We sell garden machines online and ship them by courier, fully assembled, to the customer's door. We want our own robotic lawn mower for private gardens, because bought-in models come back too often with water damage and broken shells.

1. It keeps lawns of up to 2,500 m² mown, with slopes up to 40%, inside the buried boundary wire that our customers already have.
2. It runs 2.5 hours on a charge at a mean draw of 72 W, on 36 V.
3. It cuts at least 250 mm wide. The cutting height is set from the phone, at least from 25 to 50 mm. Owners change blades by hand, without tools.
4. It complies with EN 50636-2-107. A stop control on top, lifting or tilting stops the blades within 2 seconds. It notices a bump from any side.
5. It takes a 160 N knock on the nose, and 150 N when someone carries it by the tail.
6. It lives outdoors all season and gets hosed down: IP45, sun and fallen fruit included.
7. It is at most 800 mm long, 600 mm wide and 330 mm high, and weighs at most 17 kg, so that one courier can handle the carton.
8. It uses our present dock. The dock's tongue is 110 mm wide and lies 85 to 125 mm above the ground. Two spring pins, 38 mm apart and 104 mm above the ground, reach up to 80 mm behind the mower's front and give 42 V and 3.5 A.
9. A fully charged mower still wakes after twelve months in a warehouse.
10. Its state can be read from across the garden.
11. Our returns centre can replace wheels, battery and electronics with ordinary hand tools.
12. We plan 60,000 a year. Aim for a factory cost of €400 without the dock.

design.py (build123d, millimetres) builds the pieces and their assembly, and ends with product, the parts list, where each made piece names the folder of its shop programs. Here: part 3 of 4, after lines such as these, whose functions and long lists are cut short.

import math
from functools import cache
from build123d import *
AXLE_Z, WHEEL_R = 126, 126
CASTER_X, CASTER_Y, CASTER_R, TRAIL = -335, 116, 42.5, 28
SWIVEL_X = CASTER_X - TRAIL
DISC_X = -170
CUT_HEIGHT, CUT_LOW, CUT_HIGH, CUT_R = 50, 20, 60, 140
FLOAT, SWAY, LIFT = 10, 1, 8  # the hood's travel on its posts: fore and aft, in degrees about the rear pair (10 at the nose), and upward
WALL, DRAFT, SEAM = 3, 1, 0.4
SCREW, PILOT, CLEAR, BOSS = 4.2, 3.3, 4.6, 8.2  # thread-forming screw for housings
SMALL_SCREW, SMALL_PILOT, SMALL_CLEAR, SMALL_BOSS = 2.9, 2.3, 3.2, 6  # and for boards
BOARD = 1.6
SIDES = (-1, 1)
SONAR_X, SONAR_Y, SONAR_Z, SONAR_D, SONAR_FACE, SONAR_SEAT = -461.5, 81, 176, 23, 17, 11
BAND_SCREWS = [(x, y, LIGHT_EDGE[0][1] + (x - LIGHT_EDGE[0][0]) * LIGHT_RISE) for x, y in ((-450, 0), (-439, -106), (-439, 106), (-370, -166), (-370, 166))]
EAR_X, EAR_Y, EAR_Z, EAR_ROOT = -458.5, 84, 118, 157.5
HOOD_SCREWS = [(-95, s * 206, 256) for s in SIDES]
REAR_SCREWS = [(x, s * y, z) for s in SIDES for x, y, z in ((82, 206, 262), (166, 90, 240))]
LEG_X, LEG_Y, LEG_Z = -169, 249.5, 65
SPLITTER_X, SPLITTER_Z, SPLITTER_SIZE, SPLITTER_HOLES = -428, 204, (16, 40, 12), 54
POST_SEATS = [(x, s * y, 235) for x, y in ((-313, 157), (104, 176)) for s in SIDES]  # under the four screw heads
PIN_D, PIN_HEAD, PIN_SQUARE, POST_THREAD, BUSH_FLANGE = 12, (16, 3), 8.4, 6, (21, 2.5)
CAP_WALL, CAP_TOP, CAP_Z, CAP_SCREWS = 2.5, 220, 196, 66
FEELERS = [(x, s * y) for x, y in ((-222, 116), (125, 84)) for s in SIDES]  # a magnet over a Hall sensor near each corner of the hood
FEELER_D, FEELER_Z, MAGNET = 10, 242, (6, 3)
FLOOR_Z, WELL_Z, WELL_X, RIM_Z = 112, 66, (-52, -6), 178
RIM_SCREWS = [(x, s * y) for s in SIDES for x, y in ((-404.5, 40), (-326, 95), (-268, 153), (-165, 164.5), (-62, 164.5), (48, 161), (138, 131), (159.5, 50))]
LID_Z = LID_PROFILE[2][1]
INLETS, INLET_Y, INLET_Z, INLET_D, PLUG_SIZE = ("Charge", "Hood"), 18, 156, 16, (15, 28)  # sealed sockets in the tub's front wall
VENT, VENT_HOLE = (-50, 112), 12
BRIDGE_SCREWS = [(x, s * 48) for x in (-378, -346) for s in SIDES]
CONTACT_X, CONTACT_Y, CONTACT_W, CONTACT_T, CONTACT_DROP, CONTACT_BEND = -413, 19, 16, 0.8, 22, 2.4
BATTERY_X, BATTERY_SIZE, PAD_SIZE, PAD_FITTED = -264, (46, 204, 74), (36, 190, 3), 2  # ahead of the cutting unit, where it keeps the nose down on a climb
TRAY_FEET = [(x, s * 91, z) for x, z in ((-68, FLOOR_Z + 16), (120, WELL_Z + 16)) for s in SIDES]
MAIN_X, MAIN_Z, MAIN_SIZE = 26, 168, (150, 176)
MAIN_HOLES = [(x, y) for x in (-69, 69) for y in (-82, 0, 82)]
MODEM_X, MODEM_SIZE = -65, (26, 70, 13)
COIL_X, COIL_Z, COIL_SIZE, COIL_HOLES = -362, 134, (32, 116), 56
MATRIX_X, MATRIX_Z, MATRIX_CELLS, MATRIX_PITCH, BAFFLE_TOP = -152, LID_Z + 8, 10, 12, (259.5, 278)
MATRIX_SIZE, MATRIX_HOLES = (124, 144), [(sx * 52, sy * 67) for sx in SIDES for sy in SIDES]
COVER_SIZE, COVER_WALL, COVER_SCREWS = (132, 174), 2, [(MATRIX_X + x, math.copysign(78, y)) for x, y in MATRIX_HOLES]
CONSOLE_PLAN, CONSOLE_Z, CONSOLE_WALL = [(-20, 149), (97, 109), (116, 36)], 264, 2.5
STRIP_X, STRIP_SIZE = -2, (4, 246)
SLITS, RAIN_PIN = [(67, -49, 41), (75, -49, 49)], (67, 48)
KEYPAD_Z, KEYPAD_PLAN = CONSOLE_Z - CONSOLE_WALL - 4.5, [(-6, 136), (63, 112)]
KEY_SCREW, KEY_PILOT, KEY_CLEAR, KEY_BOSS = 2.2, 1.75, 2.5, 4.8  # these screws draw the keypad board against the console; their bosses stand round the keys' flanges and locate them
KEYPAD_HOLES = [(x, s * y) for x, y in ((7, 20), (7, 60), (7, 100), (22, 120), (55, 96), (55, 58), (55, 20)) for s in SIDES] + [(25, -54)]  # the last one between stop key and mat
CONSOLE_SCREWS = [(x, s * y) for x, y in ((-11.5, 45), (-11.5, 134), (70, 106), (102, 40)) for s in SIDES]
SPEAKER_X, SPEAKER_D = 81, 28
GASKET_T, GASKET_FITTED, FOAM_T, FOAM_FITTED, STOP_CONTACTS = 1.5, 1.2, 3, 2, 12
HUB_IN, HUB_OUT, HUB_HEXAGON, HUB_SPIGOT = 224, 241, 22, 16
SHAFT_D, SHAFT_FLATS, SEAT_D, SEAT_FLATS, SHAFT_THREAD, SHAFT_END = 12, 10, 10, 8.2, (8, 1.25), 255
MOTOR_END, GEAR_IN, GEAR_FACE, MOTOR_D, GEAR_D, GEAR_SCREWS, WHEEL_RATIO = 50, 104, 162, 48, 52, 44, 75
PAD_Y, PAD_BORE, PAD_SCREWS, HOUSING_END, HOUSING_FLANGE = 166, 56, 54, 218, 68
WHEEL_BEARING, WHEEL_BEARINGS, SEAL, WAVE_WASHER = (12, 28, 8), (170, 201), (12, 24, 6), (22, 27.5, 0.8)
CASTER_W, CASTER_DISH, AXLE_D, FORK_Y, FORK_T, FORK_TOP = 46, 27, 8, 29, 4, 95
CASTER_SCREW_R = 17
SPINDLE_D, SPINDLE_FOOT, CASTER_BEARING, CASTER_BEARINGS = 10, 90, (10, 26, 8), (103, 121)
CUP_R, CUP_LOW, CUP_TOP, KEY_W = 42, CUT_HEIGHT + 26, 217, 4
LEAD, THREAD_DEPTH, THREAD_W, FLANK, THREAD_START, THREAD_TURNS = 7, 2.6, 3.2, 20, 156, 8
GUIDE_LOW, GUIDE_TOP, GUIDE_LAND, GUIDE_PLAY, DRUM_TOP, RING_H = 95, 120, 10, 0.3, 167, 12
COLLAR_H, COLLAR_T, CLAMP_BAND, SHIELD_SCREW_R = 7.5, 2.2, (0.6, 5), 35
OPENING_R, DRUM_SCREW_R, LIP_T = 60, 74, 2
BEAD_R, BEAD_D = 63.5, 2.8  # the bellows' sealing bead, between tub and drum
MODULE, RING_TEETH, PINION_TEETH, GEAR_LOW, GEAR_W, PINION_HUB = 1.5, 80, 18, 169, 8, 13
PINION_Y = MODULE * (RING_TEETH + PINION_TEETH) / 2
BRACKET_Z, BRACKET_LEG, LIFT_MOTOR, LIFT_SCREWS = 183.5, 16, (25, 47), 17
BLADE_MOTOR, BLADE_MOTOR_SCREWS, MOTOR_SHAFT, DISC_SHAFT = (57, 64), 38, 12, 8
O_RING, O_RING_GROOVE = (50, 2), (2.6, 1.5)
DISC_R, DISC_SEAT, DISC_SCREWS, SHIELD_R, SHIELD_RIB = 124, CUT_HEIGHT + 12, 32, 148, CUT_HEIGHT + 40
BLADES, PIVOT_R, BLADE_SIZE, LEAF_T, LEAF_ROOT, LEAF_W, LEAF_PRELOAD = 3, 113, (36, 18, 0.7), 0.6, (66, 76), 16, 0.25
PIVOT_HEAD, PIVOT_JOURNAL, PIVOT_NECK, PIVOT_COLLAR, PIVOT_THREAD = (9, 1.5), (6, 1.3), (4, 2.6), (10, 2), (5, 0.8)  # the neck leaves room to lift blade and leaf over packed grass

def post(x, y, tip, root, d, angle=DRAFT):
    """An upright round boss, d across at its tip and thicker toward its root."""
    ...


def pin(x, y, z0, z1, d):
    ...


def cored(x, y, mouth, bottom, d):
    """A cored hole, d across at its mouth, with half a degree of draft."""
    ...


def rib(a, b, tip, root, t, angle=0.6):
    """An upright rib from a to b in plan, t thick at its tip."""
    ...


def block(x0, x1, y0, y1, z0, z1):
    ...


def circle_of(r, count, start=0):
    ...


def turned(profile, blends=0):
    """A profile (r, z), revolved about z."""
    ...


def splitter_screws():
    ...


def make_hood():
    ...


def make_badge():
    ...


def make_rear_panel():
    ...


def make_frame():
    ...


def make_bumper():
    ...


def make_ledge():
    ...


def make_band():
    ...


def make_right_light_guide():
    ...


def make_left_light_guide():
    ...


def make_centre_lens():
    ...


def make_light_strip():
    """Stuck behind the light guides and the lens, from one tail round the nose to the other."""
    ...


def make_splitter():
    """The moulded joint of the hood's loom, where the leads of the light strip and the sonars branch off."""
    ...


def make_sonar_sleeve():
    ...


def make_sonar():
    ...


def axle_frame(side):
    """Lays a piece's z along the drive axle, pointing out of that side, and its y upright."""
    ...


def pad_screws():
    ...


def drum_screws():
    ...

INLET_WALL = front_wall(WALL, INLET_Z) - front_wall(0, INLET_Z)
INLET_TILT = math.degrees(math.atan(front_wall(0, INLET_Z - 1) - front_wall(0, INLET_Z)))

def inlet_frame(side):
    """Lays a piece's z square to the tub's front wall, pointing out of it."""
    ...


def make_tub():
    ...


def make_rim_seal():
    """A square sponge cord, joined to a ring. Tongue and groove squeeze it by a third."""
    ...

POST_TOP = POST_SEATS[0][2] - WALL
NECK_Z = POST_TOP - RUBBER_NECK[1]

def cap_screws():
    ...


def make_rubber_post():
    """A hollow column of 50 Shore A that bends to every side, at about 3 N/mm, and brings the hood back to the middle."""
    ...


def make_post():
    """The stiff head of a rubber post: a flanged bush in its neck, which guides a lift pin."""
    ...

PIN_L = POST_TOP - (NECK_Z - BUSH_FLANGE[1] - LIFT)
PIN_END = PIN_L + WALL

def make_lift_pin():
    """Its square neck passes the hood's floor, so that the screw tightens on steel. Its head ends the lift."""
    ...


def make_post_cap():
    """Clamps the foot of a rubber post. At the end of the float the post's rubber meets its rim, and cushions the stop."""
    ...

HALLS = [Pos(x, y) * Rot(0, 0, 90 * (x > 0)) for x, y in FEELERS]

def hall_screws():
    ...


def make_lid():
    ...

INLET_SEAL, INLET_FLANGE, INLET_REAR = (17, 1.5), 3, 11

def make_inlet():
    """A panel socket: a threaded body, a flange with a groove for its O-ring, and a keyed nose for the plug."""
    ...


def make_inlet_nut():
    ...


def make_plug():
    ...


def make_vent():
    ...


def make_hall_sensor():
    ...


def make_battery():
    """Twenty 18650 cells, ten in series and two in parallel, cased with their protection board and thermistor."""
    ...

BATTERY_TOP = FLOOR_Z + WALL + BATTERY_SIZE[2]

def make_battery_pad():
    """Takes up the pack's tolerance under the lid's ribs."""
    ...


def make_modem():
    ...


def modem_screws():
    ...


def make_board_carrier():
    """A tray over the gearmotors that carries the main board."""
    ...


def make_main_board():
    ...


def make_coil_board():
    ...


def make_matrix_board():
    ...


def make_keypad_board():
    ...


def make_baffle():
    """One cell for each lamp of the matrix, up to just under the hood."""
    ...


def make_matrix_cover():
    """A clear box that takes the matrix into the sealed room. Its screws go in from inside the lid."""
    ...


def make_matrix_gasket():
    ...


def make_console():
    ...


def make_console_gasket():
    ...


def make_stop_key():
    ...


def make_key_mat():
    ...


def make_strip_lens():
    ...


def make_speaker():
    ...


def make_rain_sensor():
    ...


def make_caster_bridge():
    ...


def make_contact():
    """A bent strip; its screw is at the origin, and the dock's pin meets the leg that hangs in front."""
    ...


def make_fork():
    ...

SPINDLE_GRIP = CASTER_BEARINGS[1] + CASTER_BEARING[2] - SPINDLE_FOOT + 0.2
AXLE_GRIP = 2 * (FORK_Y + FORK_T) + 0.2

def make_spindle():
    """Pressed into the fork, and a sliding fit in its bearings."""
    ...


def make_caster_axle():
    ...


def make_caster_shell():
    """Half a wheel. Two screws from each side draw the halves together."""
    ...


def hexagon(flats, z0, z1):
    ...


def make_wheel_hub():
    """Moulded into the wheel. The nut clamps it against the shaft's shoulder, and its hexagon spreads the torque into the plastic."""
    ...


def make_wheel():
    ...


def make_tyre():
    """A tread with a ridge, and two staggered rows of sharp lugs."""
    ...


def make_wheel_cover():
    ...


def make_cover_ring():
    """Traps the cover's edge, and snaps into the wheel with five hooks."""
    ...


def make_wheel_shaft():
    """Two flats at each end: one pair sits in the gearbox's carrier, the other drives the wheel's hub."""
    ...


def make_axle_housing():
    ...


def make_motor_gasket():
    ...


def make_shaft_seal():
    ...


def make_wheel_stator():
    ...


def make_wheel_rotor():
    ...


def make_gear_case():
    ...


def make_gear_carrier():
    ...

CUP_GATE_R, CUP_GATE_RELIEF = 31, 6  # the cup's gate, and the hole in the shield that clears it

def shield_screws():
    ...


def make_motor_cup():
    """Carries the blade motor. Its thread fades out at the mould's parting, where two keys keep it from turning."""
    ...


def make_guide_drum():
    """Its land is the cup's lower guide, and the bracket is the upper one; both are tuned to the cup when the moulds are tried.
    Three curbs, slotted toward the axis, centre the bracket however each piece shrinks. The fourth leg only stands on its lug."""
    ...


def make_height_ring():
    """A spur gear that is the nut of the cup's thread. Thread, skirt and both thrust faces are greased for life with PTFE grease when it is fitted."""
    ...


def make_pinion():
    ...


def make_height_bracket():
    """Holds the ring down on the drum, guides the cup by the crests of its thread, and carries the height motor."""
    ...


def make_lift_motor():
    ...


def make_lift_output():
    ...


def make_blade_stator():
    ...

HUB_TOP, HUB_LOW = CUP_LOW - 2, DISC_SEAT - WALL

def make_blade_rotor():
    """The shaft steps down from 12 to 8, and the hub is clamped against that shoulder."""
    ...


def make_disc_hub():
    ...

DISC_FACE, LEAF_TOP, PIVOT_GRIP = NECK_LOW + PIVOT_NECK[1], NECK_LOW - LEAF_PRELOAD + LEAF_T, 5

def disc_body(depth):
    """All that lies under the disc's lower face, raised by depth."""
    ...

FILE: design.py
def make_disc():
    top = DISC_FACE + WALL
    with BuildPart() as disc:
        add(disc_body(WALL) & pin(0, 0, 40, 70, 2 * DISC_R))
        add(turned([(DISC_R - 2.6, top - 1), (DISC_R - 0.01, top - 1), (DISC_R - 0.1, top + 3), (DISC_R - 2.4, top + 3)]))
        add([Rot(0, 0, 120 * k + 60) * rib((44, 0), (DISC_R - 1.5, 0), top + 2.8, top - 1, 2) for k in range(BLADES)])
        add(disc_body(0), mode=Mode.SUBTRACT)
        for k in range(BLADES):
            turn = Rot(0, 0, 120 * k)
            add(turn * post(PIVOT_R, 0, DISC_FACE + PIVOT_GRIP, top - 1, PIVOT_COLLAR[0] + 5))
            add([turn * pin(PIVOT_R, 0, 40, 70, PIVOT_THREAD[0] + 0.1), turn * Pos(PIVOT_R, 0) * hexagon(PIVOT_COLLAR[0] + 0.15, 40, DISC_FACE + PIVOT_COLLAR[1])], mode=Mode.SUBTRACT)
            add(turn * block(LEAF_ROOT[0] - 6, LEAF_ROOT[1] + 6, -LEAF_W / 2, LEAF_W / 2, LEAF_TOP, DISC_FACE + 1))
            add([turn * post(r, 0, top + 6, top - 1, SMALL_BOSS) for r in LEAF_ROOT])
            add([turn * cored(r, 0, LEAF_TOP, top + 7, SMALL_PILOT) for r in LEAF_ROOT], mode=Mode.SUBTRACT)
        add([pin(0, 0, 50, 70, 16.1), *(pin(x, y, 50, 70, 4.5) for x, y in circle_of(DISC_SCREWS / 2, BLADES, 60))], mode=Mode.SUBTRACT)
    return disc.part


BLADE_TIP = math.sqrt(CUT_R**2 - (BLADE_SIZE[1] / 2) ** 2) - PIVOT_R
BLADE_HOLES = (0, 2 * BLADE_TIP - BLADE_SIZE[0])  # it can be turned end for end
BEVEL, KEYHOLE = 20, (PIVOT_HEAD[0] + 0.4, PIVOT_NECK[0] + 0.4)


def keyhole():
    """The pin's head passes the middle hole, and only its neck passes the slot from there to a pivot hole."""
    middle = sum(BLADE_HOLES) / 2
    with BuildSketch() as opening:
        with Locations([(x, 0) for x in BLADE_HOLES]):
            Circle(PIVOT_JOURNAL[0] / 2 + 0.1)
        with Locations((middle, 0)):
            Circle(KEYHOLE[0] / 2)
            Rectangle(2 * middle, KEYHOLE[1])
    return opening.sketch


def make_blade():
    """Both long edges are ground, and there is a pivot hole at each end: four edges to wear."""
    long, wide, t = BLADE_SIZE
    run = t / math.tan(math.radians(BEVEL))
    with BuildPart() as blade:
        with BuildSketch(Plane.YZ.offset(BLADE_TIP - long)):
            Polygon((-wide / 2, 0), (wide / 2, 0), (wide / 2 - run, t), (-wide / 2 + run, t), align=None)
        extrude(amount=long)
        extrude(keyhole(), amount=t, mode=Mode.SUBTRACT)
    return blade.part


PIVOT_LOW, PIVOT_END = -PIVOT_NECK[1] - PIVOT_JOURNAL[1] - PIVOT_HEAD[1], PIVOT_GRIP + 8.8


def pivot_shank(thread):
    """From the collar up; thread: its diameter, or that of the blank that it is rolled from."""
    d, pitch = PIVOT_THREAD
    r = (d - 0.65 * pitch) / 2
    return [(d / 2, PIVOT_COLLAR[1]), (d / 2, PIVOT_GRIP - 1), (r, PIVOT_GRIP - 1), (r, PIVOT_GRIP - 0.2), (thread / 2, PIVOT_GRIP + 0.1), (thread / 2, PIVOT_END - 0.5), (thread / 2 - 0.5, PIVOT_END), (0, PIVOT_END)]


def make_blade_pin():
    """A stud with a lock nut above the disc. The blade swings on its journal, and its head carries the blade."""
    (head, high), journal, neck = PIVOT_HEAD, PIVOT_JOURNAL[0], PIVOT_NECK
    with BuildPart() as pivot:
        add(turned([(0, PIVOT_LOW), (head / 2 - 0.6, PIVOT_LOW), (head / 2, PIVOT_LOW + 0.6), (head / 2, PIVOT_LOW + high), (journal / 2, PIVOT_LOW + high), (journal / 2, -neck[1]),
                    (neck[0] / 2, -neck[1]), (neck[0] / 2, PIVOT_COLLAR[1]), *pivot_shank(PIVOT_THREAD[0])]))
        add(hexagon(PIVOT_COLLAR[0], 0, PIVOT_COLLAR[1]))
    return pivot.part


def make_blade_leaf():
    """Lies over the blade, on the journal's shoulder. To change a blade, a thumb lifts it against the leaf up to the neck and slides it inward."""
    x0, x1 = LEAF_ROOT[0] - 6, PIVOT_R + 6
    with BuildPart() as leaf:
        with BuildSketch():
            with Locations(((x0 + x1) / 2, 0)):
                RectangleRounded(x1 - x0, LEAF_W, 3)
            with Locations([(r, 0) for r in LEAF_ROOT]):
                Circle(SMALL_CLEAR / 2, mode=Mode.SUBTRACT)
            with Locations((PIVOT_R + 5, 0)):
                SlotCenterToCenter(10, KEYHOLE[1], mode=Mode.SUBTRACT)
        extrude(amount=LEAF_T)
    return leaf.part


def shield_body(depth):
    """All that lies under the shield's upper face, lowered by depth."""
    return turned([(0, CUP_LOW - depth), (CUP_R + 4 - depth * 0.4, CUP_LOW - depth), (CUP_R + 6 - depth * 0.4, CUP_LOW - LIP_T - depth), (118 - depth * 0.2, CUP_LOW - LIP_T - depth),
                   (SHIELD_R - 1 - depth, CUT_HEIGHT + 15 - depth * 0.7), (SHIELD_R - depth, CUT_HEIGHT + 5 - depth), (0, CUT_HEIGHT + 5 - depth)], [0, 0, 0, 8, 3, 0, 0])


def make_shield():
    """Its ring is the upper stop; notches in it let water off the deck."""
    deck = CUP_LOW - LIP_T
    with BuildPart() as shield:
        add(shield_body(0))
        add(post(0, 0, SHIELD_RIB, deck - 1, 2 * DRUM_SCREW_R + 2) - post(0, 0, deck - 1, SHIELD_RIB + 1, 2 * DRUM_SCREW_R - 2.6, 0.6))
        add([Rot(0, 0, 45 * k + 22.5) * rib((DRUM_SCREW_R - 5, 0), (DRUM_SCREW_R + 5, 0), deck, SHIELD_RIB + 1, 8, 3) for k in range(8)], mode=Mode.SUBTRACT)
        add([Rot(0, 0, 45 * k) * rib((DRUM_SCREW_R, 0), (110, 0), deck + 4, deck - 1, 1.8) for k in range(8)])
        add(shield_body(WALL), mode=Mode.SUBTRACT)
        add(post(0, 0, DISC_SEAT + 7.5, CUP_LOW - 1, 23))  # labyrinth round the hub
        add([post(0, 0, CUP_LOW + 1, DISC_SEAT, 18), *(pin(x, y, CUP_LOW - 4, CUP_LOW + 1, 10) for x, y in circle_of(BLADE_MOTOR_SCREWS / 2, 4, 45))], mode=Mode.SUBTRACT)
        add([pin(x, y, CUP_LOW - 4, CUP_LOW + 1, CLEAR) for x, y in shield_screws()], mode=Mode.SUBTRACT)
        add(pin(CUP_GATE_R, 0, CUP_LOW - 4, CUP_LOW + 1, CUP_GATE_RELIEF), mode=Mode.SUBTRACT)
    return shield.part


COLLAR_TOP, COLLAR_R = CUP_LOW + COLLAR_H, CUP_R + COLLAR_T


def bellows_line():
    """The middle of its wall, from the cup to the tub."""
    low, high, folds = COLLAR_TOP + 0.6, FLOOR_Z + WALL - 1, 5
    return [(OPENING_R - (1.7 if k % 2 else 10), low + (high - low) * k / (2 * folds - 1)) for k in range(2 * folds)]


def make_bellows():
    """Its collar is stretched over the cup and clamped there; the drum presses the round bead of its upper lip onto the tub."""
    lip, line, web = FLOOR_Z + WALL + LIP_T / 2, bellows_line(), COLLAR_TOP - 1.2
    outer, inner = [(r + 1.2, z) for r, z in line], [(r - 1.2, z) for r, z in line]
    with BuildPart() as bellows:
        add(turned([(CUP_R - 0.3, CUP_LOW + 0.3), (COLLAR_R, CUP_LOW + 0.3), (COLLAR_R, web), (outer[0][0], web), *outer, (outer[-1][0], lip - 0.6), (BEAD_R, lip - 0.6),
                    (BEAD_R, lip + 0.6), (inner[-1][0], lip + 0.6), *inner[::-1], (inner[0][0], COLLAR_TOP), (CUP_R - 0.3, COLLAR_TOP)]))
        with Locations((0, 0, lip)):
            Torus(BEAD_R, BEAD_D / 2)
    return bellows.part


def make_bellows_clamp():
    (thick, wide), r = CLAMP_BAND, COLLAR_R - 0.2
    with BuildPart() as clamp:
        add([plain_ring(2 * r, 2 * (r + thick), wide), block(r + 0.3, r + 4, -3.5, 3.5, 0, wide)])
        add(block(r + thick, r + 4 - thick, thick - 3.5, 3.5 - thick, 0, wide), mode=Mode.SUBTRACT)  # the ear that is pinched
    return clamp.part


# ================================================================ standard parts
def tapping_screw(d, length):
    r, head, high = d / 2, 0.95 * d, 0.83 * d
    with BuildPart() as screw:
        add(turned([(0, -length), (0.1 * d, -length), (r, -length + 0.8 * d), (r, 0), (head, 0), (head, 0.58 * high), (0.62 * d, high), (0, high)]))
        add(block(-0.45 * d, 0.45 * d, -0.4, 0.4, high * 0.5, high) + block(-0.4, 0.4, -0.45 * d, 0.45 * d, high * 0.5, high), mode=Mode.SUBTRACT)
    return screw.part


def socket_screw(d, length, head, high, key, button=False):
    with BuildPart() as screw:
        crown = [(head / 2, 0.15 * high), (0.45 * head, 0.4 * high), (0.2 * head + 0.6, high)] if button else [(head / 2, 0.9 * high), (0.45 * head, high)]
        add(turned([(0, -length), (0.39 * d, -length), (d / 2, -length + 0.12 * d), (d / 2, 0), (head / 2, 0), *crown, (0, high)]))
        with BuildSketch(Plane.XY.offset(high)):
            RegularPolygon(key / 2, 6, major_radius=False)
        extrude(amount=-0.55 * high, mode=Mode.SUBTRACT)
    return screw.part


def plain_ring(bore, outside, width):
    with BuildPart() as ring:
        with BuildSketch():
            Circle(outside / 2)
            Circle(bore / 2, mode=Mode.SUBTRACT)
        extrude(amount=width)
    return ring.part


def bearing_rings(bore, outside, width):
    """Inner and outer ring."""
    split = bore + 5.1
    return plain_ring(bore, split, width), plain_ring(split + 0.06, outside, width)


def e_clip(groove, outside, thickness):
    with BuildPart() as clip:
        add(plain_ring(groove, outside, thickness))
        add(block(0, outside, -0.42 * groove, 0.42 * groove, 0, thickness), mode=Mode.SUBTRACT)
    return clip.part


def lock_nut(d, flats, high, overall):
    with BuildPart() as nut:
        with BuildSketch():
            RegularPolygon(flats / 2, 6, major_radius=False)
            Circle(d / 2, mode=Mode.SUBTRACT)
        extrude(amount=high)
        add(turned([(d / 2, high), (flats / 2 - 0.5, high), (flats * 0.4, overall), (d / 2, overall)]))
    return nut.part


def o_ring(bore, cord):
    with BuildPart() as ring:
        Torus((bore + cord) / 2, cord / 2)
    return ring.part


def make_magnet():
    with BuildPart() as magnet:
        Cylinder(MAGNET[0] / 2, MAGNET[1], align=(Align.CENTER, Align.CENTER, Align.MIN))
    return magnet.part


# ================================================================ places
FLIP = Rot(180, 0, 0)
UNIT = Pos(DISC_X, 0, 0)
AXLES = [axle_frame(s) for s in SIDES]
SWIVELS = [Pos(SWIVEL_X, s * CASTER_Y, 0) for s in SIDES]
CASTERS = [Pos(CASTER_X, s * CASTER_Y, CASTER_R) * Rot(90 * s, 0, 0) for s in SIDES]
SHELLS = [caster * turn for caster in CASTERS for turn in (Location(), FLIP * Rot(0, 0, 90))]
ARMS = [UNIT * Rot(0, 0, 360 / BLADES * k) for k in range(BLADES)]
SONARS = [Pos(SONAR_X, s * SONAR_Y, SONAR_Z) * Rot(0, 90, 0) for s in SIDES]
HALL_Z, HUB_WASHER, PIVOT_WASHER, MOTOR_WASHER = LID_Z - WALL - 8, (4.3, 12, 1), (5.3, 10, 1), (4.3, 9, 0.8)
INLET_AT = dict(zip(INLETS, (inlet_frame(s) for s in SIDES)))


def copies(name, *numbers):
    return [f"{name}-{k}" for k in numbers]


def first(name, count):
    return copies(name, *range(1, count + 1))


def share(name, k, each):
    """The copies that belong to the k-th of several like groups."""
    return copies(name, *range((k - 1) * each + 1, k * each + 1))


if __name__ == "__main__":
    screw, long_screw, drum_screw = (tapping_screw(SCREW, length) for length in (13, 16, 19))
    board_screw, caster_screw = (tapping_screw(SMALL_SCREW, length) for length in (9.5, 13))
    key_screw = tapping_screw(KEY_SCREW, 6.5)
    post_screw = socket_screw(POST_THREAD, 10, 12, 4.6, 4, True)
    hub_screw, motor_screw, disc_screw = (socket_screw(4, length, 7.6, 2.2, 2.5, True) for length in (12, 10, 8))
    gear_screw, lift_screw = socket_screw(4, 12, 7, 4, 3), socket_screw(3, 8, 5.5, 3, 2.5)
    wheel_inner, wheel_outer = bearing_rings(*WHEEL_BEARING)
    caster_inner, caster_outer = bearing_rings(*CASTER_BEARING)
    spacer = plain_ring(SPINDLE_D + 0.2, 14, CASTER_BEARINGS[1] - CASTER_BEARINGS[0] - CASTER_BEARING[2])
    sleeve, sonar, magnet = make_sonar_sleeve(), make_sonar(), make_magnet()
    rubber_post, hood_post, lift_pin, cap = make_rubber_post(), make_post(), make_lift_pin(), make_post_cap()
    hall_sensor, contact, inlet, inlet_nut, inlet_seal, plug = make_hall_sensor(), make_contact(), make_inlet(), make_inlet_nut(), o_ring(*INLET_SEAL), make_plug()
    fork, spindle, caster_axle, caster_shell = make_fork(), make_spindle(), make_caster_axle(), make_caster_shell()
    wheel, tyre, cover, cover_ring, shaft, housing = make_wheel(), make_tyre(), make_wheel_cover(), make_cover_ring(), make_wheel_shaft(), make_axle_housing()
    motor_gasket, shaft_seal, stator, rotor, gear_case, carrier = make_motor_gasket(), make_shaft_seal(), make_wheel_stator(), make_wheel_rotor(), make_gear_case(), make_gear_carrier()
    blade, blade_pin, leaf, pivot_washer, pivot_nut = make_blade(), make_blade_pin(), make_blade_leaf(), plain_ring(*PIVOT_WASHER), lock_nut(5, 8, 4.7, 6.2)
    wheel_hub, wave_washer, motor_washer = make_wheel_hub(), plain_ring(*WAVE_WASHER), plain_ring(*MOTOR_WASHER)
    spindle_clip, axle_clip, wheel_washer, wheel_nut = e_clip(9, 18.5, 1.1), e_clip(7, 14, 0.9), plain_ring(8.4, 24, 2), lock_nut(8, 13, 6.8, 9.2)
    assembly = Compound(children=[
        make_tub(),  # Tub-1
        make_rim_seal(),  # Rim seal-1
        make_lid(),  # Lid-1
        *[Pos(x, y, RIM_Z + WALL) * long_screw for x, y in RIM_SCREWS],  # Rim screw
        INLET_AT["Charge"] * inlet,  # Charge socket-1
        INLET_AT["Hood"] * inlet,  # Hood socket-1
        *[at * Pos(0, 0, 0.4 * INLET_SEAL[1]) * inlet_seal for at in INLET_AT.values()],  # Socket O-ring
        *[at * Pos(0, 0, -INLET_WALL) * inlet_nut for at in INLET_AT.values()],  # Socket nut
        INLET_AT["Charge"] * Pos(0, 0, INLET_FLANGE) * plug,  # Charge plug-1
        INLET_AT["Hood"] * Pos(0, 0, INLET_FLANGE) * plug,  # Hood plug-1

        Pos(*VENT, LID_Z) * make_vent(),  # Vent-1
        *[at * Pos(0, 0, HALL_Z) * hall_sensor for at in HALLS],  # Hall sensor
        *[Pos(x, y, HALL_Z - 2) * FLIP * board_screw for x, y in hall_screws()],  # Sensor screw
        Pos(BATTERY_X, 0, FLOOR_Z + WALL) * Rot(0, 0, 180) * make_battery(),  # Battery-1
        Pos(BATTERY_X, 0, BATTERY_TOP) * make_battery_pad(),  # Battery pad-1
        make_board_carrier(),  # Board carrier-1
        *[Pos(x, y, z + WALL) * screw for x, y, z in TRAY_FEET],  # Carrier screw
        Pos(MAIN_X, 0, MAIN_Z) * make_main_board(),  # Main board-1
        *[Pos(MAIN_X + x, y, MAIN_Z + BOARD) * board_screw for x, y in MAIN_HOLES],  # Main board screw
        Pos(MODEM_X, 0, MAIN_Z) * make_modem(),  # Modem-1
        *[Pos(x, y, MAIN_Z + 2) * board_screw for x, y in modem_screws()],  # Modem screw
        Pos(COIL_X, 0, COIL_Z) * make_coil_board(),  # Coil board-1
        *[Pos(COIL_X, s * COIL_HOLES / 2, COIL_Z + BOARD) * board_screw for s in SIDES],  # Coil board screw
        Pos(MATRIX_X, 0, MATRIX_Z) * make_matrix_board(),  # Matrix board-1
        Pos(MATRIX_X, 0, MATRIX_Z + BOARD) * make_baffle(),  # Baffle-1
        *[Pos(MATRIX_X + x, y, MATRIX_Z + 2 * BOARD) * board_screw for x, y in MATRIX_HOLES],  # Matrix screw
        Pos(0, 0, LID_Z) * make_matrix_gasket(),  # Matrix gasket-1
        make_matrix_cover(),  # Matrix cover-1
        *[Pos(x, y, LID_Z - WALL) * FLIP * screw for x, y in COVER_SCREWS],  # Cover screw
        Pos(0, 0, KEYPAD_Z - BOARD) * make_keypad_board(),  # Keypad board-1
        *[Pos(x, y, KEYPAD_Z - BOARD) * FLIP * key_screw for x, y in KEYPAD_HOLES],  # Keypad screw
        make_stop_key(),  # Stop key-1
        make_key_mat(),  # Key mat-1
        Pos(0, 0, LID_Z) * make_console_gasket(),  # Console gasket-1
        make_console(),  # Console-1
        Pos(STRIP_X, 0, 0) * make_strip_lens(),  # Strip lens-1
        Pos(SPEAKER_X, 0, CONSOLE_Z - CONSOLE_WALL) * make_speaker(),  # Speaker-1
        Pos(*RAIN_PIN, CONSOLE_Z) * make_rain_sensor(),  # Rain sensor-1
        *[Pos(x, y, LID_Z - WALL) * FLIP * screw for x, y in CONSOLE_SCREWS],  # Console screw
        *[Pos(x, y, 0) * rubber_post for x, y, _ in POST_SEATS],  # Rubber post
        *[Pos(x, y, 0) * hood_post for x, y, _ in POST_SEATS],  # Post
        *[Pos(x, y, POST_TOP - PIN_L) * lift_pin for x, y, _ in POST_SEATS],  # Lift pin
        *[Pos(x, y, 0) * cap for x, y, _ in POST_SEATS],  # Post cap
        *[Pos(x, y, CAP_Z + WALL) * screw for x, y in cap_screws()],  # Cap screw
        make_caster_bridge(),  # Caster bridge-1
        *[Pos(x, y, FLOOR_Z - WALL) * FLIP * screw for x, y in BRIDGE_SCREWS],  # Bridge screw
        *[Pos(CONTACT_X, s * CONTACT_Y, FLOOR_Z) * contact for s in SIDES],  # Charging contact
        *[Pos(CONTACT_X, s * CONTACT_Y, FLOOR_Z + CONTACT_T) * screw for s in SIDES],  # Contact screw
        *[at * Pos(0, 0, z) * caster_outer for at in SWIVELS for z in CASTER_BEARINGS],  # Swivel bearing outer
        *[at * Pos(0, 0, z) * caster_inner for at in SWIVELS for z in CASTER_BEARINGS],  # Swivel bearing inner
        *[at * Pos(0, 0, CASTER_BEARINGS[0] + CASTER_BEARING[2]) * spacer for at in SWIVELS],  # Swivel spacer
        *[at * fork for at in SWIVELS],  # Fork
        *[at * Pos(0, 0, SPINDLE_FOOT) * spindle for at in SWIVELS],  # Spindle
        *[at * Pos(0, 0, SPINDLE_FOOT + SPINDLE_GRIP) * spindle_clip for at in SWIVELS],  # Spindle clip
        *[at * Pos(0, 0, -FORK_Y - FORK_T) * caster_axle for at in CASTERS],  # Caster axle
        *[at * Pos(0, 0, AXLE_GRIP - FORK_Y - FORK_T) * axle_clip for at in CASTERS],  # Axle clip
        *[at * caster_shell for at in SHELLS],  # Caster shell
        *[at * Pos(x, y, WALL) * caster_screw for at in SHELLS for x, y in circle_of(CASTER_SCREW_R, 2)],  # Caster screw
        *[at * housing for at in AXLES],  # Axle housing
        *[at * Pos(x, y, PAD_Y + 4) * screw for at in AXLES for x, y in pad_screws()],  # Housing screw
        *[at * Pos(0, 0, PAD_Y - GASKET_FITTED) * motor_gasket for at in AXLES],  # Motor gasket
        *[at * stator for at in AXLES],  # Wheel stator
        *[at * rotor for at in AXLES],  # Wheel rotor
        *[at * gear_case for at in AXLES],  # Gear case
        *[at * carrier for at in AXLES],  # Planet carrier
        *[at * Pos(x, y, PAD_Y + 0.5) * gear_screw for at in AXLES for x, y in circle_of(GEAR_SCREWS / 2, 4, 67)],  # Gear screw
        *[at * Pos(0, 0, z) * wheel_outer for at in AXLES for z in WHEEL_BEARINGS],  # Wheel bearing outer
        *[at * Pos(0, 0, z) * wheel_inner for at in AXLES for z in WHEEL_BEARINGS],  # Wheel bearing inner
        *[at * Pos(0, 0, WHEEL_BEARINGS[0] - WAVE_WASHER[2]) * wave_washer for at in AXLES],  # Wave washer
        *[at * Pos(0, 0, HOUSING_END - SEAL[2]) * shaft_seal for at in AXLES],  # Shaft seal
        *[at * shaft for at in AXLES],  # Wheel shaft
        *[at * wheel_hub for at in AXLES],  # Wheel hub
        *[at * wheel for at in AXLES],  # Wheel
        *[at * tyre for at in AXLES],  # Tyre
        *[at * Pos(0, 0, HUB_OUT) * wheel_washer for at in AXLES],  # Wheel washer
        *[at * Pos(0, 0, HUB_OUT + 2) * wheel_nut for at in AXLES],  # Wheel nut
        *[at * cover for at in AXLES],  # Wheel cover
        *[at * cover_ring for at in AXLES],  # Cover ring
        UNIT * make_bellows(),  # Bellows-1
        UNIT * Pos(0, 0, CUP_LOW + 0.3) * make_bellows_clamp(),  # Bellows clamp-1
        UNIT * make_guide_drum(),  # Guide drum-1
        UNIT * make_motor_cup(),  # Motor cup-1
        UNIT * make_height_ring(),  # Height ring-1
        UNIT * make_height_bracket(),  # Height bracket-1
        *[Pos(x, y, GUIDE_TOP + WALL) * drum_screw for x, y in drum_screws()],  # Drum screw
        UNIT * Pos(0, PINION_Y, 0) * make_lift_motor(),  # Height motor-1
        UNIT * Pos(0, PINION_Y, 0) * make_lift_output(),  # Height motor shaft-1
        UNIT * Pos(0, PINION_Y, 0) * make_pinion(),  # Pinion-1
        UNIT * Pos(0, PINION_Y, GEAR_LOW - 0.6) * e_clip(3.2, 7, 0.6),  # Pinion clip-1
        *[UNIT * Pos(s * LIFT_SCREWS / 2, PINION_Y, BRACKET_Z) * FLIP * lift_screw for s in SIDES],  # Height motor screw
        UNIT * Pos(0, 0, CUP_LOW + WALL - O_RING_GROOVE[1] / 2) * o_ring(*O_RING),  # Motor O-ring-1
        UNIT * make_blade_stator(),  # Blade stator-1
        UNIT * make_blade_rotor(),  # Blade rotor-1
        UNIT * make_shield(),  # Shield-1
        *[UNIT * Pos(x, y, CUP_LOW - WALL) * FLIP * screw for x, y in shield_screws()],  # Shield screw
        *[UNIT * Pos(x, y, CUP_LOW) * FLIP * motor_washer for x, y in circle_of(BLADE_MOTOR_SCREWS / 2, 4, 45)],  # Blade motor washer
        *[UNIT * Pos(x, y, CUP_LOW - MOTOR_WASHER[2]) * FLIP * motor_screw for x, y in circle_of(BLADE_MOTOR_SCREWS / 2, 4, 45)],  # Blade motor screw
        UNIT * make_disc_hub(),  # Disc hub-1
        UNIT * Pos(0, 0, HUB_LOW - HUB_WASHER[2]) * plain_ring(*HUB_WASHER),  # Hub washer-1
        UNIT * Pos(0, 0, HUB_LOW - HUB_WASHER[2]) * FLIP * hub_screw,  # Hub screw-1
        UNIT * make_disc(),  # Disc-1
        *[UNIT * Pos(x, y, HUB_LOW) * FLIP * disc_screw for x, y in circle_of(DISC_SCREWS / 2, BLADES, 60)],  # Disc screw
        *[at * Pos(PIVOT_R, 0, DISC_FACE) * blade_pin for at in ARMS],  # Blade pin
        *[at * Pos(PIVOT_R, 0, DISC_FACE + PIVOT_GRIP) * pivot_washer for at in ARMS],  # Blade pin washer
        *[at * Pos(PIVOT_R, 0, DISC_FACE + PIVOT_GRIP + PIVOT_WASHER[2]) * pivot_nut for at in ARMS],  # Blade pin nut
        *[at * Pos(PIVOT_R, 0, CUT_HEIGHT) * blade for at in ARMS],  # Blade
        *[at * Pos(0, 0, LEAF_TOP - LEAF_T) * leaf for at in ARMS],  # Blade leaf
        *[at * Pos(r, 0, LEAF_TOP - LEAF_T) * FLIP * board_screw for at in ARMS for r in LEAF_ROOT],  # Leaf screw
        make_hood(),  # Hood-1
        make_badge(),  # Badge-1
        make_rear_panel(),  # Rear panel-1
        make_frame(),  # Frame-1
        make_bumper(),  # Bumper-1
        make_ledge(),  # Ledge-1
        make_band(),  # Band-1
        make_left_light_guide(),  # Left light guide-1
        make_right_light_guide(),  # Right light guide-1
        make_centre_lens(),  # Centre lens-1
        *[at * sleeve for at in SONARS],  # Sonar sleeve
        *[at * sonar for at in SONARS],  # Sonar
        *[Pos(x, y, FEELER_Z) * magnet for x, y in FEELERS],  # Magnet
        make_light_strip(),  # Light strip-1
        Pos(SPLITTER_X, 0, SPLITTER_Z) * make_splitter(),  # Loom splitter-1
        *[Pos(x, y, SPLITTER_Z - 2) * FLIP * board_screw for x, y in splitter_screws()],  # Splitter screw
        *[Pos(x, y, z - WALL) * FLIP * long_screw for x, y, z in BAND_SCREWS],  # Band screw
        *[Pos(x, y, z - WALL) * FLIP * screw for x, y, z in HOOD_SCREWS + REAR_SCREWS],  # Panel screw
        *[Pos(EAR_X + WALL, s * EAR_Y, EAR_Z) * Rot(0, 90, 0) * screw for s in SIDES],  # Ear screw
        *[Pos(LEG_X, s * LEG_Y, LEG_Z - 2.2) * FLIP * screw for s in SIDES],  # Leg screw
        *[Pos(*at) * post_screw for at in POST_SEATS],  # Hood screw
    ])

    GREY, BLACK, DARK, ORANGE, WHITE = "#565d62 plastic", "#1b1b1c plastic", "#36383b plastic", "#f47a1f plastic", "#e9eef2 plastic"
    made = {
        "Hood": ("ASA", GREY), "Rear panel": ("ASA", GREY), "Ledge": ("ASA", GREY), "Badge": ("ASA", ORANGE), "Frame": ("PP", BLACK), "Bumper": ("PP", BLACK), "Band": ("ASA", BLACK),
        "Left light guide": ("PC", WHITE), "Right light guide": ("PC", WHITE), "Centre lens": ("PC", WHITE), "Sonar sleeve": ("silicone", "black rubber"),
        "Tub": ("PP-GF30", BLACK), "Lid": ("PP-GF30", BLACK), "Board carrier": ("PP-GF30", BLACK), "Baffle": ("PC", BLACK), "Matrix cover": ("PC", "clear"), "Matrix gasket": ("foam", "black rubber"), "Battery pad": ("foam", "black rubber"),
        "Console": ("PC-ABS", DARK), "Console gasket": ("foam", "black rubber"), "Stop key": ("silicone", "#d3261f plastic"), "Key mat": ("silicone", DARK), "Strip lens": ("PC", WHITE),
        "Main board": ("FR4", "green"), "Coil board": ("FR4", "green"), "Matrix board": ("FR4", "green"), "Keypad board": ("FR4", "green"),
        "Rubber post": ("rubber EPDM", "black rubber"), "Post": ("acetal (POM)", BLACK), "Post cap": ("PP-GF30", BLACK), "Lift pin": ("stainless steel 304", "stainless steel"),
        "Caster bridge": ("PA6-GF30", BLACK), "Charging contact": ("phosphor bronze", "nickel"), "Fork": ("PA6-GF30", BLACK), "Caster shell": ("PA6", BLACK),
        "Spindle": ("stainless steel 304", "stainless steel"), "Caster axle": ("stainless steel 304", "stainless steel"),
        "Axle housing": ("aluminium A380", "aluminium"), "Motor gasket": ("rubber EPDM", "black rubber"), "Wheel shaft": ("stainless steel 420", "stainless steel"),
        "Wheel hub": ("sintered stainless steel", "stainless steel"), "Wheel": ("PP-GF30", BLACK), "Tyre": ("TPE", "black rubber"), "Wheel cover": ("ASA", DARK), "Cover ring": ("ASA", ORANGE),
        "Bellows": ("rubber EPDM", "black rubber"), "Guide drum": ("PA6-GF30", BLACK), "Motor cup": ("PA6-GF30", BLACK), "Height bracket": ("PA6-GF30", BLACK),
        "Height ring": ("acetal (POM)", "white plastic"), "Pinion": ("acetal (POM)", "white plastic"), "Shield": ("PP", BLACK), "Disc hub": ("aluminium A380", "aluminium"), "Disc": ("PA6-GF30", BLACK),
        "Blade": ("stainless steel 420", "stainless steel"), "Blade pin": ("stainless steel 420", "stainless steel"), "Blade leaf": ("stainless spring steel 301", "stainless steel"),
    }
    standard = {  # the tapping screws are thread-forming screws for plastics, in A2
        "TAPPING 4.2x13": ["Carrier screw", "Console screw", "Bridge screw", "Contact screw", "Housing screw", "Panel screw", "Ear screw", "Leg screw", "Cap screw", "Cover screw", "Shield screw"],
        "TAPPING 4.2x16": ["Rim screw", "Band screw"], "TAPPING 4.2x19": ["Drum screw"], "TAPPING 2.9x13": ["Caster screw"], "TAPPING 2.2x6.5": ["Keypad screw"],
        "TAPPING 2.9x9.5": ["Sensor screw", "Main board screw", "Modem screw", "Coil board screw", "Matrix screw", "Leaf screw", "Splitter screw"],
        "ISO7040 M8": ["Wheel nut"], "ISO7040 M5": ["Blade pin nut"], "ISO7089 M5": ["Blade pin washer"], "ISO7089 M4": ["Blade motor washer"], "ORING 17x1.5": ["Socket O-ring"],
        "DIN6799 9": ["Spindle clip"], "DIN6799 7": ["Axle clip"], "DIN6799 3.2": ["Pinion clip"], "ORING 50x2": ["Motor O-ring"], "MAGNET 6x3": ["Magnet"],
    }

    def tapped(d, pitch, places, z0, z1):
        return [{"male": False, "d": d, "pitch": pitch, "from": [x, y, z0], "to": [x, y, z1]} for x, y in places]

    def threaded(d, pitch, z0, z1):
        return [{"male": True, "d": d, "pitch": pitch, "from": [0, 0, z0], "to": [0, 0, z1]}]

    def unit(name, material, finish, grams, **more):
        return {"bought": name, "material": material, "finish": finish, "grams": grams, **more}

    def locked(kind, d, pitch, length, grams, more=""):
        """A machine screw whose thread carries a nylon patch against shaking loose."""
        return unit(f"{kind} screw M{d} x {length}, A2, with locking patch{more}", "stainless steel 304", "stainless steel", grams, threads=threaded(d, pitch, 0, -length))

    BUTTON, SOCKET = "ISO 7380 button head", "ISO 4762 socket head"
    GEARMOTOR = "brushless motor 36 V 30 W with Hall sensors and three-stage planetary gearbox 75:1"
    MOWER_MOTOR = "brushless motor 36 V 90 W 2400 rpm, sealed, with two 6001 bearings, a stepped shaft and Hall sensors"
    HEIGHT_MOTOR = "25 mm geared DC motor 36 V 3 W 110 rpm with Hall encoder and grooved D-shaft"
    pieces = {name: {"folder": name.lower().replace(" ", "_"), "material": material, "finish": finish} for name, (material, finish) in made.items()}
    pieces.update({name: {"bought": part} for part, names in standard.items() for name in names})
    pieces["Blade leaf"]["flexible"] = True
    for name in (*(name for part, names in standard.items() if part.startswith("TAPPING") for name in names), "Wheel nut", "Blade pin nut", "Blade pin washer", "Blade motor washer", "Spindle clip", "Axle clip"):
        pieces[name]["finish"] = "stainless steel"
    pieces["Lift pin"]["threads"] = tapped(POST_THREAD, 1, [(0, 0)], PIN_END, PIN_END - 12)
    pieces["Wheel shaft"]["threads"] = threaded(*SHAFT_THREAD, SHAFT_END, HUB_OUT + 0.5)
    pieces["Blade pin"]["threads"] = threaded(*PIVOT_THREAD, PIVOT_END, PIVOT_GRIP - 0.2)
    pieces["Disc hub"]["threads"] = tapped(4, 0.7, circle_of(DISC_SCREWS / 2, BLADES, 60), DISC_SEAT, DISC_SEAT + 6)
    pieces.update({
        "Rim seal": unit("closed-cell EPDM foam seal cord 4 x 4, joined to a ring", "foam", "black rubber", 12),
        **{f"{name} socket": unit(f"M12 panel socket, {kind}, IP67, M16 x 1.5 body, with leads", "PA6-GF30", "black plastic", 8, threads=threaded(INLET_D, 1.5, 0, -INLET_REAR) + threaded(12, 1, INLET_FLANGE, INLET_FLANGE + 8))
           for name, kind in zip(INLETS, ("T-coded, 63 V 12 A", "A-coded, 8 poles, 2 A"))},
        **{f"{name} plug": unit(f"moulded M12 plug with coupling nut, {kind}, IP67", "PA6-GF30", "black plastic", 10, threads=tapped(12, 1, [(0, 0)], 0, 8)) for name, kind in zip(INLETS, ("T-coded", "A-coded"))},
        "Socket nut": unit("lock nut M16 x 1.5 for a panel socket", "PA6-GF30", "black plastic", 1, threads=tapped(INLET_D, 1.5, [(0, 0)], 0, -4)),
        "Light strip": unit("side-bending RGB LED strip 5 V 4 W, 48 addressable lamps, 3.3 V data, sealed in silicone to IP67, self-adhesive", "silicone", WHITE, 30),
        "Loom splitter": unit("moulded junction connector with crimped terminals, one lead to three, IP67", "PA6", "black plastic", 12),
        "Bellows clamp": unit("stepless ear clamp 89 x 5", "stainless steel 304", "stainless steel", 7),
        "Wave washer": unit("wave washer for a 6001 bearing, 27.5 x 22 x 0.3, 2.5 high when free", "spring steel", "steel", 1),
        "Wheel washer": unit("ISO 7093 large washer M8", "stainless steel 304", "stainless steel", 6),
        "Vent": unit("snap-in pressure vent with PTFE membrane and seal, for a 12 mm hole", "PA6", "black plastic", 2),
        "Hall sensor": unit("three-axis Hall sensor 3.3 V in a flanged case, with a bump output and a push-pull output that is high only while its magnet is down", "PA6", "black plastic", 4),
        "Battery": unit("lithium-ion battery pack 36 V 7 Ah, 10s2p of 3.5 Ah cells, with protection board and thermistor", "ABS", "#2b2d30 plastic", 1200),
        "Modem": unit("LTE-M modem 5 V with satellite receiver and built-in antennas", "ABS", "black plastic", 35),
        "Speaker": unit("waterproof speaker 28 mm 8 ohm 2 W", "ABS", "black plastic", 8),
        "Rain sensor": unit("rain sensor with two coaxial stainless electrodes, 4 mm", "stainless steel 304", "stainless steel", 1),
        "Sonar": unit("sealed ultrasonic sensor 40 kHz 5 V with its own driver", "PBT-GF30", "#232425 plastic", 14),
        **{f"{name} bearing {ring}": unit(f"sealed ball bearing {size}", "steel", "steel", grams)
           for name, size in (("Swivel", "6000-2RS, 10 x 26 x 8"), ("Wheel", "6001-2RS, 12 x 28 x 8")) for ring, grams in (("outer", 15), ("inner", 6))},
        "Swivel spacer": unit("bearing spacer 10 x 14 x 10", "aluminium 6061-T6", "aluminium", 2),
        "Shaft seal": unit("radial shaft seal 12 x 24 x 6 NBR", "rubber NBR", "black rubber", 4),
        "Hood screw": locked("ISO 14583 pan head", POST_THREAD, 1, 10, 4), "Disc screw": locked(BUTTON, 4, 0.7, 8, 1), "Height motor screw": locked(SOCKET, 3, 0.5, 8, 0.8),
        "Blade motor screw": locked(BUTTON, 4, 0.7, 10, 1.3), "Hub screw": locked(BUTTON, 4, 0.7, 12, 1.5),
        "Gear screw": locked(SOCKET, 4, 0.7, 12, 2, " and a seal under its head"),
        "Hub washer": unit("ISO 7093 large washer M4", "stainless steel 304", "stainless steel", 1),
        "Wheel stator": unit(GEARMOTOR, "steel", "black paint", 330),
        "Wheel rotor": unit(GEARMOTOR, "steel", "steel", 120),
        "Gear case": unit(GEARMOTOR, "steel", "zinc steel", 260, threads=tapped(4, 0.7, circle_of(GEAR_SCREWS / 2, 4, 67), GEAR_FACE, GEAR_FACE - 10)),
        "Planet carrier": unit(GEARMOTOR, "steel", "steel", 190),
        "Blade stator": unit(MOWER_MOTOR, "steel", "black paint", 560, threads=tapped(4, 0.7, circle_of(BLADE_MOTOR_SCREWS / 2, 4, 45), CUP_LOW + WALL, CUP_LOW + WALL + 9)),
        "Blade rotor": unit(MOWER_MOTOR, "steel", "steel", 230, threads=tapped(4, 0.7, [(0, 0)], HUB_LOW + 0.5, HUB_LOW + 12)),
        "Height motor": unit(HEIGHT_MOTOR, "steel", "zinc steel", 90, threads=tapped(3, 0.5, [(s * LIFT_SCREWS / 2, 0) for s in SIDES], BRACKET_Z + WALL, BRACKET_Z + WALL + 7)),
        "Height motor shaft": unit(HEIGHT_MOTOR, "steel", "steel", 5),
    })

    UP, DOWN, BACK, AHEAD = [0, 0, 1], [0, 0, -1], [1, 0, 0], [-1, 0, 0]
    HANDS = [(1, "left", -1), (2, "right", 1)]
    lights = ["Left light guide-1", "Right light guide-1", "Centre lens-1"]

    def put(names, way=UP, travel=30, **more):
        return {"put": [names] if isinstance(names, str) else names, "from": list(way), "travel": travel, **more}

    def bearing(name, k):
        return [f"{name} bearing outer-{k}", f"{name} bearing inner-{k}"]

    bodies = {
        "chassis": ["Tub-1"],
        "hood": ["Hood-1", "Badge-1", "Rear panel-1", "Frame-1", "Bumper-1", "Ledge-1", "Band-1", *lights,
                 *(copy for name in ("Sonar sleeve", "Sonar", "Splitter screw", "Ear screw", "Leg screw") for copy in first(name, 2)), "Light strip-1", "Loom splitter-1",
                 *first("Magnet", 4), *first("Band screw", len(BAND_SCREWS)), *first("Panel screw", len(HOOD_SCREWS + REAR_SCREWS)), *first("Hood screw", 4), *first("Lift pin", 4)],
        "posts": first("Post", 4) + first("Rubber post", 4),
        "motor cup": ["Motor cup-1", "Motor O-ring-1", "Blade stator-1", "Shield-1", "Bellows-1", "Bellows clamp-1", *(copy for name in ("Blade motor screw", "Blade motor washer", "Shield screw") for copy in first(name, 4))],
        "height ring": ["Height ring-1"],
        "height pinion": ["Pinion-1", "Height motor shaft-1", "Pinion clip-1"],
        "disc": ["Blade rotor-1", "Disc hub-1", "Hub washer-1", "Hub screw-1", "Disc-1", *first("Leaf screw", 2 * BLADES),
                 *(copy for name in ("Disc screw", "Blade pin", "Blade pin washer", "Blade pin nut", "Blade leaf") for copy in first(name, BLADES))],
        **{f"blade {k}": [f"Blade-{k}"] for k in range(1, BLADES + 1)},
    }
    joints = [
        {"name": "cutting height", "type": "slide", "on": "chassis", "moves": "motor cup", "at": [DISC_X, 0, GUIDE_TOP], "axis": UP, "range": [CUT_LOW - CUT_HEIGHT, CUT_HIGH - CUT_HEIGHT]},
        {"name": "height ring", "type": "hinge", "on": "chassis", "moves": "height ring", "at": [DISC_X, 0, DRUM_TOP], "axis": UP},
        {"name": "height pinion", "type": "hinge", "on": "chassis", "moves": "height pinion", "at": [DISC_X, PINION_Y, BRACKET_Z], "axis": UP},
        {"name": "disc", "type": "hinge", "on": "motor cup", "moves": "disc", "at": [DISC_X, 0, CUP_LOW], "axis": UP},
        *({"name": f"blade {k}", "type": "hinge", "on": "disc", "moves": f"blade {k}", "at": [DISC_X + x, y, CUT_HEIGHT], "axis": UP} for k, (x, y) in enumerate(circle_of(PIVOT_R, BLADES), 1)),
        {"name": "hood float", "type": "turn-slide", "on": "chassis", "moves": "posts", "at": [POST_SEATS[2][0], 0, NECK_Z], "axis": BACK, "about": UP,
         "range": {"slide": [-FLOAT, FLOAT], "turn": [-SWAY, SWAY]}, "flexes": "Rubber post-1"},
        {"name": "hood lift", "type": "slide", "on": "posts", "moves": "hood", "at": [*POST_SEATS[0][:2], POST_TOP], "axis": UP, "range": [0, LIFT], "holds_by": "hand"},
    ]

    couples = [
        {"follows": "height ring", "drive": "cutting height", "ratio": -360 / LEAD, "between": ["Height ring-1", "Motor cup-1"]},
        {"follows": "height pinion", "drive": "height ring", "ratio": -RING_TEETH / PINION_TEETH, "between": ["Pinion-1", "Height ring-1"]},
    ]
    # The height motor turns the pinion; it is rated at the cup. It finds its zero on the upper stop, with its current limited, and the thread holds the height.
    drives = [
        {"joint": "disc", "by": ["Blade stator-1", "Blade rotor-1"], "rated": 0.3, "peak": 0.6, "speed": 2400 * 6, "brake": False},
        {"joint": "cutting height", "by": ["Height motor-1", "Height motor shaft-1"], "rated": 50, "peak": 100, "speed": 2.9, "brake": False},
    ]
    joins = [
        ["Badge-1", "Hood-1", "glue"], ["Ledge-1", "Band-1", "glue"], ["Strip lens-1", "Console-1", "glue"], ["Speaker-1", "Console-1", "glue"],
        ["Rain sensor-1", "Console-1", "glue"], ["Vent-1", "Lid-1", "snap"], ["Pinion-1", "Height motor shaft-1", "press"], ["Pinion clip-1", "Height motor shaft-1", "snap"],
        ["Battery pad-1", "Battery-1", "glue"], ["Bellows clamp-1", "Bellows-1", "clamp"], *(["Light strip-1", copy, "glue"] for copy in lights),
        *([f"Post-{k}", f"Rubber post-{k}", "press"] for k in range(1, 5)), *([f"Magnet-{k}", "Hood-1" if k < 3 else "Rear panel-1", "glue"] for k in range(1, 5)),
    ]
    drive_steps, caster_steps, wheel_steps = [], [], []
    for k, hand, s in HANDS:
        out, inward = [0, s, 0], [0, -s, 0]
        bodies.update({
            f"{hand} wheel": [f"{name}-{k}" for name in ("Wheel shaft", "Planet carrier", "Wheel hub", "Wheel", "Tyre", "Wheel washer", "Wheel nut", "Wheel cover", "Cover ring")] + share("Wheel bearing inner", k, 2),
            f"{hand} rotor": [f"Wheel rotor-{k}"],
            f"{hand} fork": [f"{name}-{k}" for name in ("Fork", "Spindle", "Swivel spacer", "Spindle clip", "Caster axle", "Axle clip")] + share("Swivel bearing inner", k, 2),
            f"{hand} caster": share("Caster shell", k, 2) + share("Caster screw", k, 4),
        })
        joints += [
            {"name": f"{hand} wheel", "type": "hinge", "on": "chassis", "moves": f"{hand} wheel", "at": [0, s * WHEEL_BEARINGS[1], AXLE_Z], "axis": [0, -1, 0]},
            {"name": f"{hand} rotor", "type": "hinge", "on": "chassis", "moves": f"{hand} rotor", "at": [0, s * GEAR_IN, AXLE_Z], "axis": [0, -1, 0]},
            {"name": f"{hand} swivel", "type": "hinge", "on": "chassis", "moves": f"{hand} fork", "at": [SWIVEL_X, s * CASTER_Y, FLOOR_Z], "axis": UP},
            {"name": f"{hand} caster", "type": "hinge", "on": f"{hand} fork", "moves": f"{hand} caster", "at": [CASTER_X, s * CASTER_Y, CASTER_R], "axis": [0, -1, 0]},
        ]
        couples.append({"follows": f"{hand} rotor", "drive": f"{hand} wheel", "ratio": WHEEL_RATIO, "between": [f"Wheel rotor-{k}", f"Planet carrier-{k}"], "unit": True})
        drives.append({"joint": f"{hand} wheel", "by": [f"Wheel stator-{k}", f"Wheel rotor-{k}"], "rated": 4.5, "peak": 10, "speed": 39 * 6, "brake": False})
        joins += [
            [f"Wheel-{k}", f"Wheel hub-{k}", "overmould"], [f"Tyre-{k}", f"Wheel-{k}", "overmould"], [f"Cover ring-{k}", f"Wheel-{k}", "snap"], [f"Shaft seal-{k}", f"Axle housing-{k}", "press"],
            [f"Spindle-{k}", f"Fork-{k}", "press"], [f"Caster axle-{k}", f"Fork-{k}", "press"], [f"Spindle clip-{k}", f"Spindle-{k}", "snap"], [f"Axle clip-{k}", f"Caster axle-{k}", "snap"],
            [f"Sonar sleeve-{k}", "Band-1", "press"], [f"Sonar-{k}", f"Sonar sleeve-{k}", "press"],
            *([copy, f"Wheel shaft-{k}", "press"] for copy in share("Wheel bearing inner", k, 2)), *([copy, "Caster bridge-1", "press"] for copy in share("Swivel bearing outer", k, 2)),
        ]
        drive_steps += [
            {"group": f"{hand} shaft", "steps": [put(f"Wheel shaft-{k}"), put(bearing("Wheel", 2 * k - 1), inward), put(bearing("Wheel", 2 * k), out, 55)]},
            {"group": f"{hand} drive", "steps": [
                put(f"Axle housing-{k}"), put(f"@{hand} shaft", inward, 95), put(f"Shaft seal-{k}", out, 45), put(f"Motor gasket-{k}", inward), put(f"Wave washer-{k}", inward),
                put([f"{name}-{k}" for name in ("Gear case", "Planet carrier", "Wheel stator", "Wheel rotor")], inward), put(share("Gear screw", k, 4), out, 20)]},
            put(f"@{hand} drive", out, 140), put(share("Housing screw", k, 4), out, 20),
        ]
        caster_steps += [
            {"group": f"{hand} caster wheel", "steps": [
                put(f"Caster shell-{2 * k - 1}"), put(f"Caster shell-{2 * k}", out), put(share("Caster screw", 2 * k - 1, 2), inward, 35), put(share("Caster screw", 2 * k, 2), out, 35)]},
            {"group": f"{hand} caster", "steps": [
                put(f"Fork-{k}"), put(f"Spindle-{k}", DOWN, 100), put(f"@{hand} caster wheel", DOWN, 60), put(f"Caster axle-{k}", out, 65), put(f"Axle clip-{k}", AHEAD, 15)]},
            put(bearing("Swivel", 2 * k - 1), DOWN, 20), put(f"Swivel spacer-{k}", UP, 25), put(bearing("Swivel", 2 * k), UP, 15), put(f"@{hand} caster", DOWN, 40), put(f"Spindle clip-{k}", AHEAD, 20),
        ]
        wheel_steps += [
            {"group": f"{hand} wheel", "steps": [put(f"Wheel hub-{k}"), put(f"Wheel-{k}", out, 40), put(f"Tyre-{k}", out, 40)]},
            put(f"@{hand} wheel", out, 40), put(f"Wheel washer-{k}", out, 20), put(f"Wheel nut-{k}", out, 20), put(f"Wheel cover-{k}", out, 20), put(f"Cover ring-{k}", out, 20),
        ]
    forward, rearward = ([round(s * v, 4) for v in (math.cos(math.radians(INLET_TILT)), 0, math.sin(math.radians(INLET_TILT)))] for s in SIDES)
    lifted, inwards = PIVOT_JOURNAL[1] - 0.05, circle_of(-1, BLADES)
    blade_steps = [{"put": [f"Blade-{k}"], "path": [[0, 0, lifted], [x * sum(BLADE_HOLES) / 2, y * sum(BLADE_HOLES) / 2, 0], [0, 0, -10]]} for k, (x, y) in enumerate(inwards, 1)]
    leaf_steps = [{"put": [f"Blade leaf-{k}"], "path": [[x * 18, y * 18, 0], [0, 0, -10]]} for k, (x, y) in enumerate(inwards, 1)]
    order = [
        put("Tub-1"), put("Bellows-1", UP, 120), put("Guide drum-1", UP, 100), put("Motor cup-1", UP, 115), put("Height ring-1", UP, 8 * LEAD, lead=LEAD, at=[DISC_X, 0, DRUM_TOP]),
        {"group": "height drive", "steps": [put("Height bracket-1"), put(["Height motor-1", "Height motor shaft-1"]), put(first("Height motor screw", 2), DOWN, 15), put("Pinion-1", DOWN, 20), put("Pinion clip-1", AHEAD, 10)]},
        put("@height drive", UP, 105), put(first("Drum screw", 4), UP, 90), put("Motor O-ring-1", UP, 145), put(["Blade stator-1", "Blade rotor-1"], UP, 165),
        put(first("Blade motor washer", 4), DOWN, 20), put(first("Blade motor screw", 4), DOWN, 20), put("Bellows clamp-1", DOWN, 25),
        put("Shield-1", DOWN, 40), put(first("Shield screw", 4), DOWN, 35), put("Disc hub-1", DOWN), put("Hub washer-1", DOWN, 10), put("Hub screw-1", DOWN, 20),
        *drive_steps,
        {"group": "front axle", "steps": [put("Caster bridge-1"), put(first("Charging contact", 2)), put(first("Contact screw", 2), UP, 20), *caster_steps]},
        put("@front axle", DOWN, 40), put(first("Bridge screw", 4), DOWN),
        put("Coil board-1", UP, 60), put(first("Coil board screw", 2), UP, 60),
        *({"group": f"inlet {k}", "steps": [put(f"{name} socket-1"), put(f"Socket O-ring-{k}", rearward, 15)]} for k, name in enumerate(INLETS, 1)),
        *(put(f"@inlet {k}", forward, 20) for k in (1, 2)), put(first("Socket nut", 2), rearward, 12), put([f"{name} plug-1" for name in INLETS], forward, 12),
        put("Battery-1", UP, 120), put("Battery pad-1", UP, 45),
        put("Board carrier-1", UP, 110), put(first("Carrier screw", 4), UP, 115),
        put("Main board-1"), put(first("Main board screw", len(MAIN_HOLES))), put("Modem-1"), put(first("Modem screw", 2)), put("Rim seal-1", UP, 10),
        {"group": "console", "steps": [
            put("Console-1"), put("Strip lens-1", DOWN), put("Speaker-1", DOWN), put("Rain sensor-1", UP, 15),
            put(["Stop key-1", "Key mat-1"], DOWN, 35), put("Keypad board-1", DOWN), put(first("Keypad screw", len(KEYPAD_HOLES)), DOWN)]},
        {"group": "lid", "steps": [
            put("Lid-1"), put("Vent-1", UP, 10), put(first("Hall sensor", 4), DOWN, 70), put(first("Sensor screw", 8), DOWN, 70),
            put("Matrix board-1"), put("Baffle-1"), put(first("Matrix screw", 4)), put("Matrix gasket-1", UP, 45), put("Matrix cover-1", UP, 45), put(first("Cover screw", 4), DOWN, 75),
            put("Console gasket-1", UP, 35), put("@console", UP, 35), put(first("Console screw", len(CONSOLE_SCREWS)), DOWN, 75)]},
        put("@lid", UP, 70), put(first("Rim screw", len(RIM_SCREWS)), UP, 80),
        *({"group": f"post {k}", "steps": [put(f"Rubber post-{k}"), put(f"Post-{k}", DOWN, 55), put(f"Lift pin-{k}", DOWN, 60)]} for k in range(1, 5)),
        *(put(f"@post {k}", UP, 25) for k in range(1, 5)), put(first("Post cap", 4), UP, 55), put(first("Cap screw", len(cap_screws())), UP, 20),
        {"group": "disc", "steps": [
            put("Disc-1"), put(first("Blade pin", BLADES), DOWN, 20), put(first("Blade pin washer", BLADES), UP, 12), put(first("Blade pin nut", BLADES), UP, 12),
            *blade_steps, *leaf_steps, put(first("Leaf screw", 2 * BLADES), DOWN, 15)]},
        put("@disc", DOWN), put(first("Disc screw", BLADES), DOWN, 25), *wheel_steps,
        {"group": "band", "steps": [put("Band-1"), put("Ledge-1", AHEAD, 60), put(first("Sonar sleeve", 2), BACK, 20), put(first("Sonar", 2), BACK, 20)]},
        {"group": "lights", "steps": [put(lights), put("Light strip-1", BACK, 240)]},
        {"group": "rear panel", "steps": [put("Rear panel-1"), put(copies("Magnet", 3, 4), DOWN, 60)]},
        {"group": "hood", "steps": [
            put("Hood-1"), put("Badge-1"), put(first("Magnet", 2), DOWN, 120), put("Loom splitter-1", DOWN, 80), put(first("Splitter screw", 2), DOWN, 80),
            put("@lights", DOWN, 100), put("@band", DOWN, 90), put(first("Band screw", len(BAND_SCREWS)), DOWN, 90),
            put("Frame-1", DOWN, 160), put("@rear panel", UP, 100), put(first("Panel screw", len(HOOD_SCREWS + REAR_SCREWS)), DOWN, 60),
            put("Bumper-1", AHEAD, 340), put(first("Ear screw", 2), BACK, 20), put(first("Leg screw", 2), DOWN)]},
        put("@hood", UP, 250), put(first("Hood screw", 4), UP, 60),
    ]

    def cable(d, finish, *stretches):
        """A cable through stretches of (body, corners); each corner is rounded to a radius of three and a half diameters."""
        corners = [(body, Vector(p)) for body, *run in stretches for p in run]
        ways = [(b - a).normalized() for (_, a), (_, b) in zip(corners, corners[1:])]
        points = [(*corners[0], ways[0])]
        for (body, p), before, after in zip(corners[1:], ways, ways[1:]):
            radius, half = 3.5 * d, math.radians(before.get_angle(after)) / 2
            reach, apex = radius * math.tan(half), p + (after - before).normalized() * (radius / math.cos(half) - radius)
            points += [(body, p - before * reach, before), *[(body, apex, (before + after).normalized())] * (half > 0.5), (body, p + after * reach, after)]
        points.append((*corners[-1], ways[-1]))
        return {"d": d, "finish": finish, "through": [[body, [round(v, 2) for v in p], [round(v, 3) for v in way]] for body, p, way in points]}
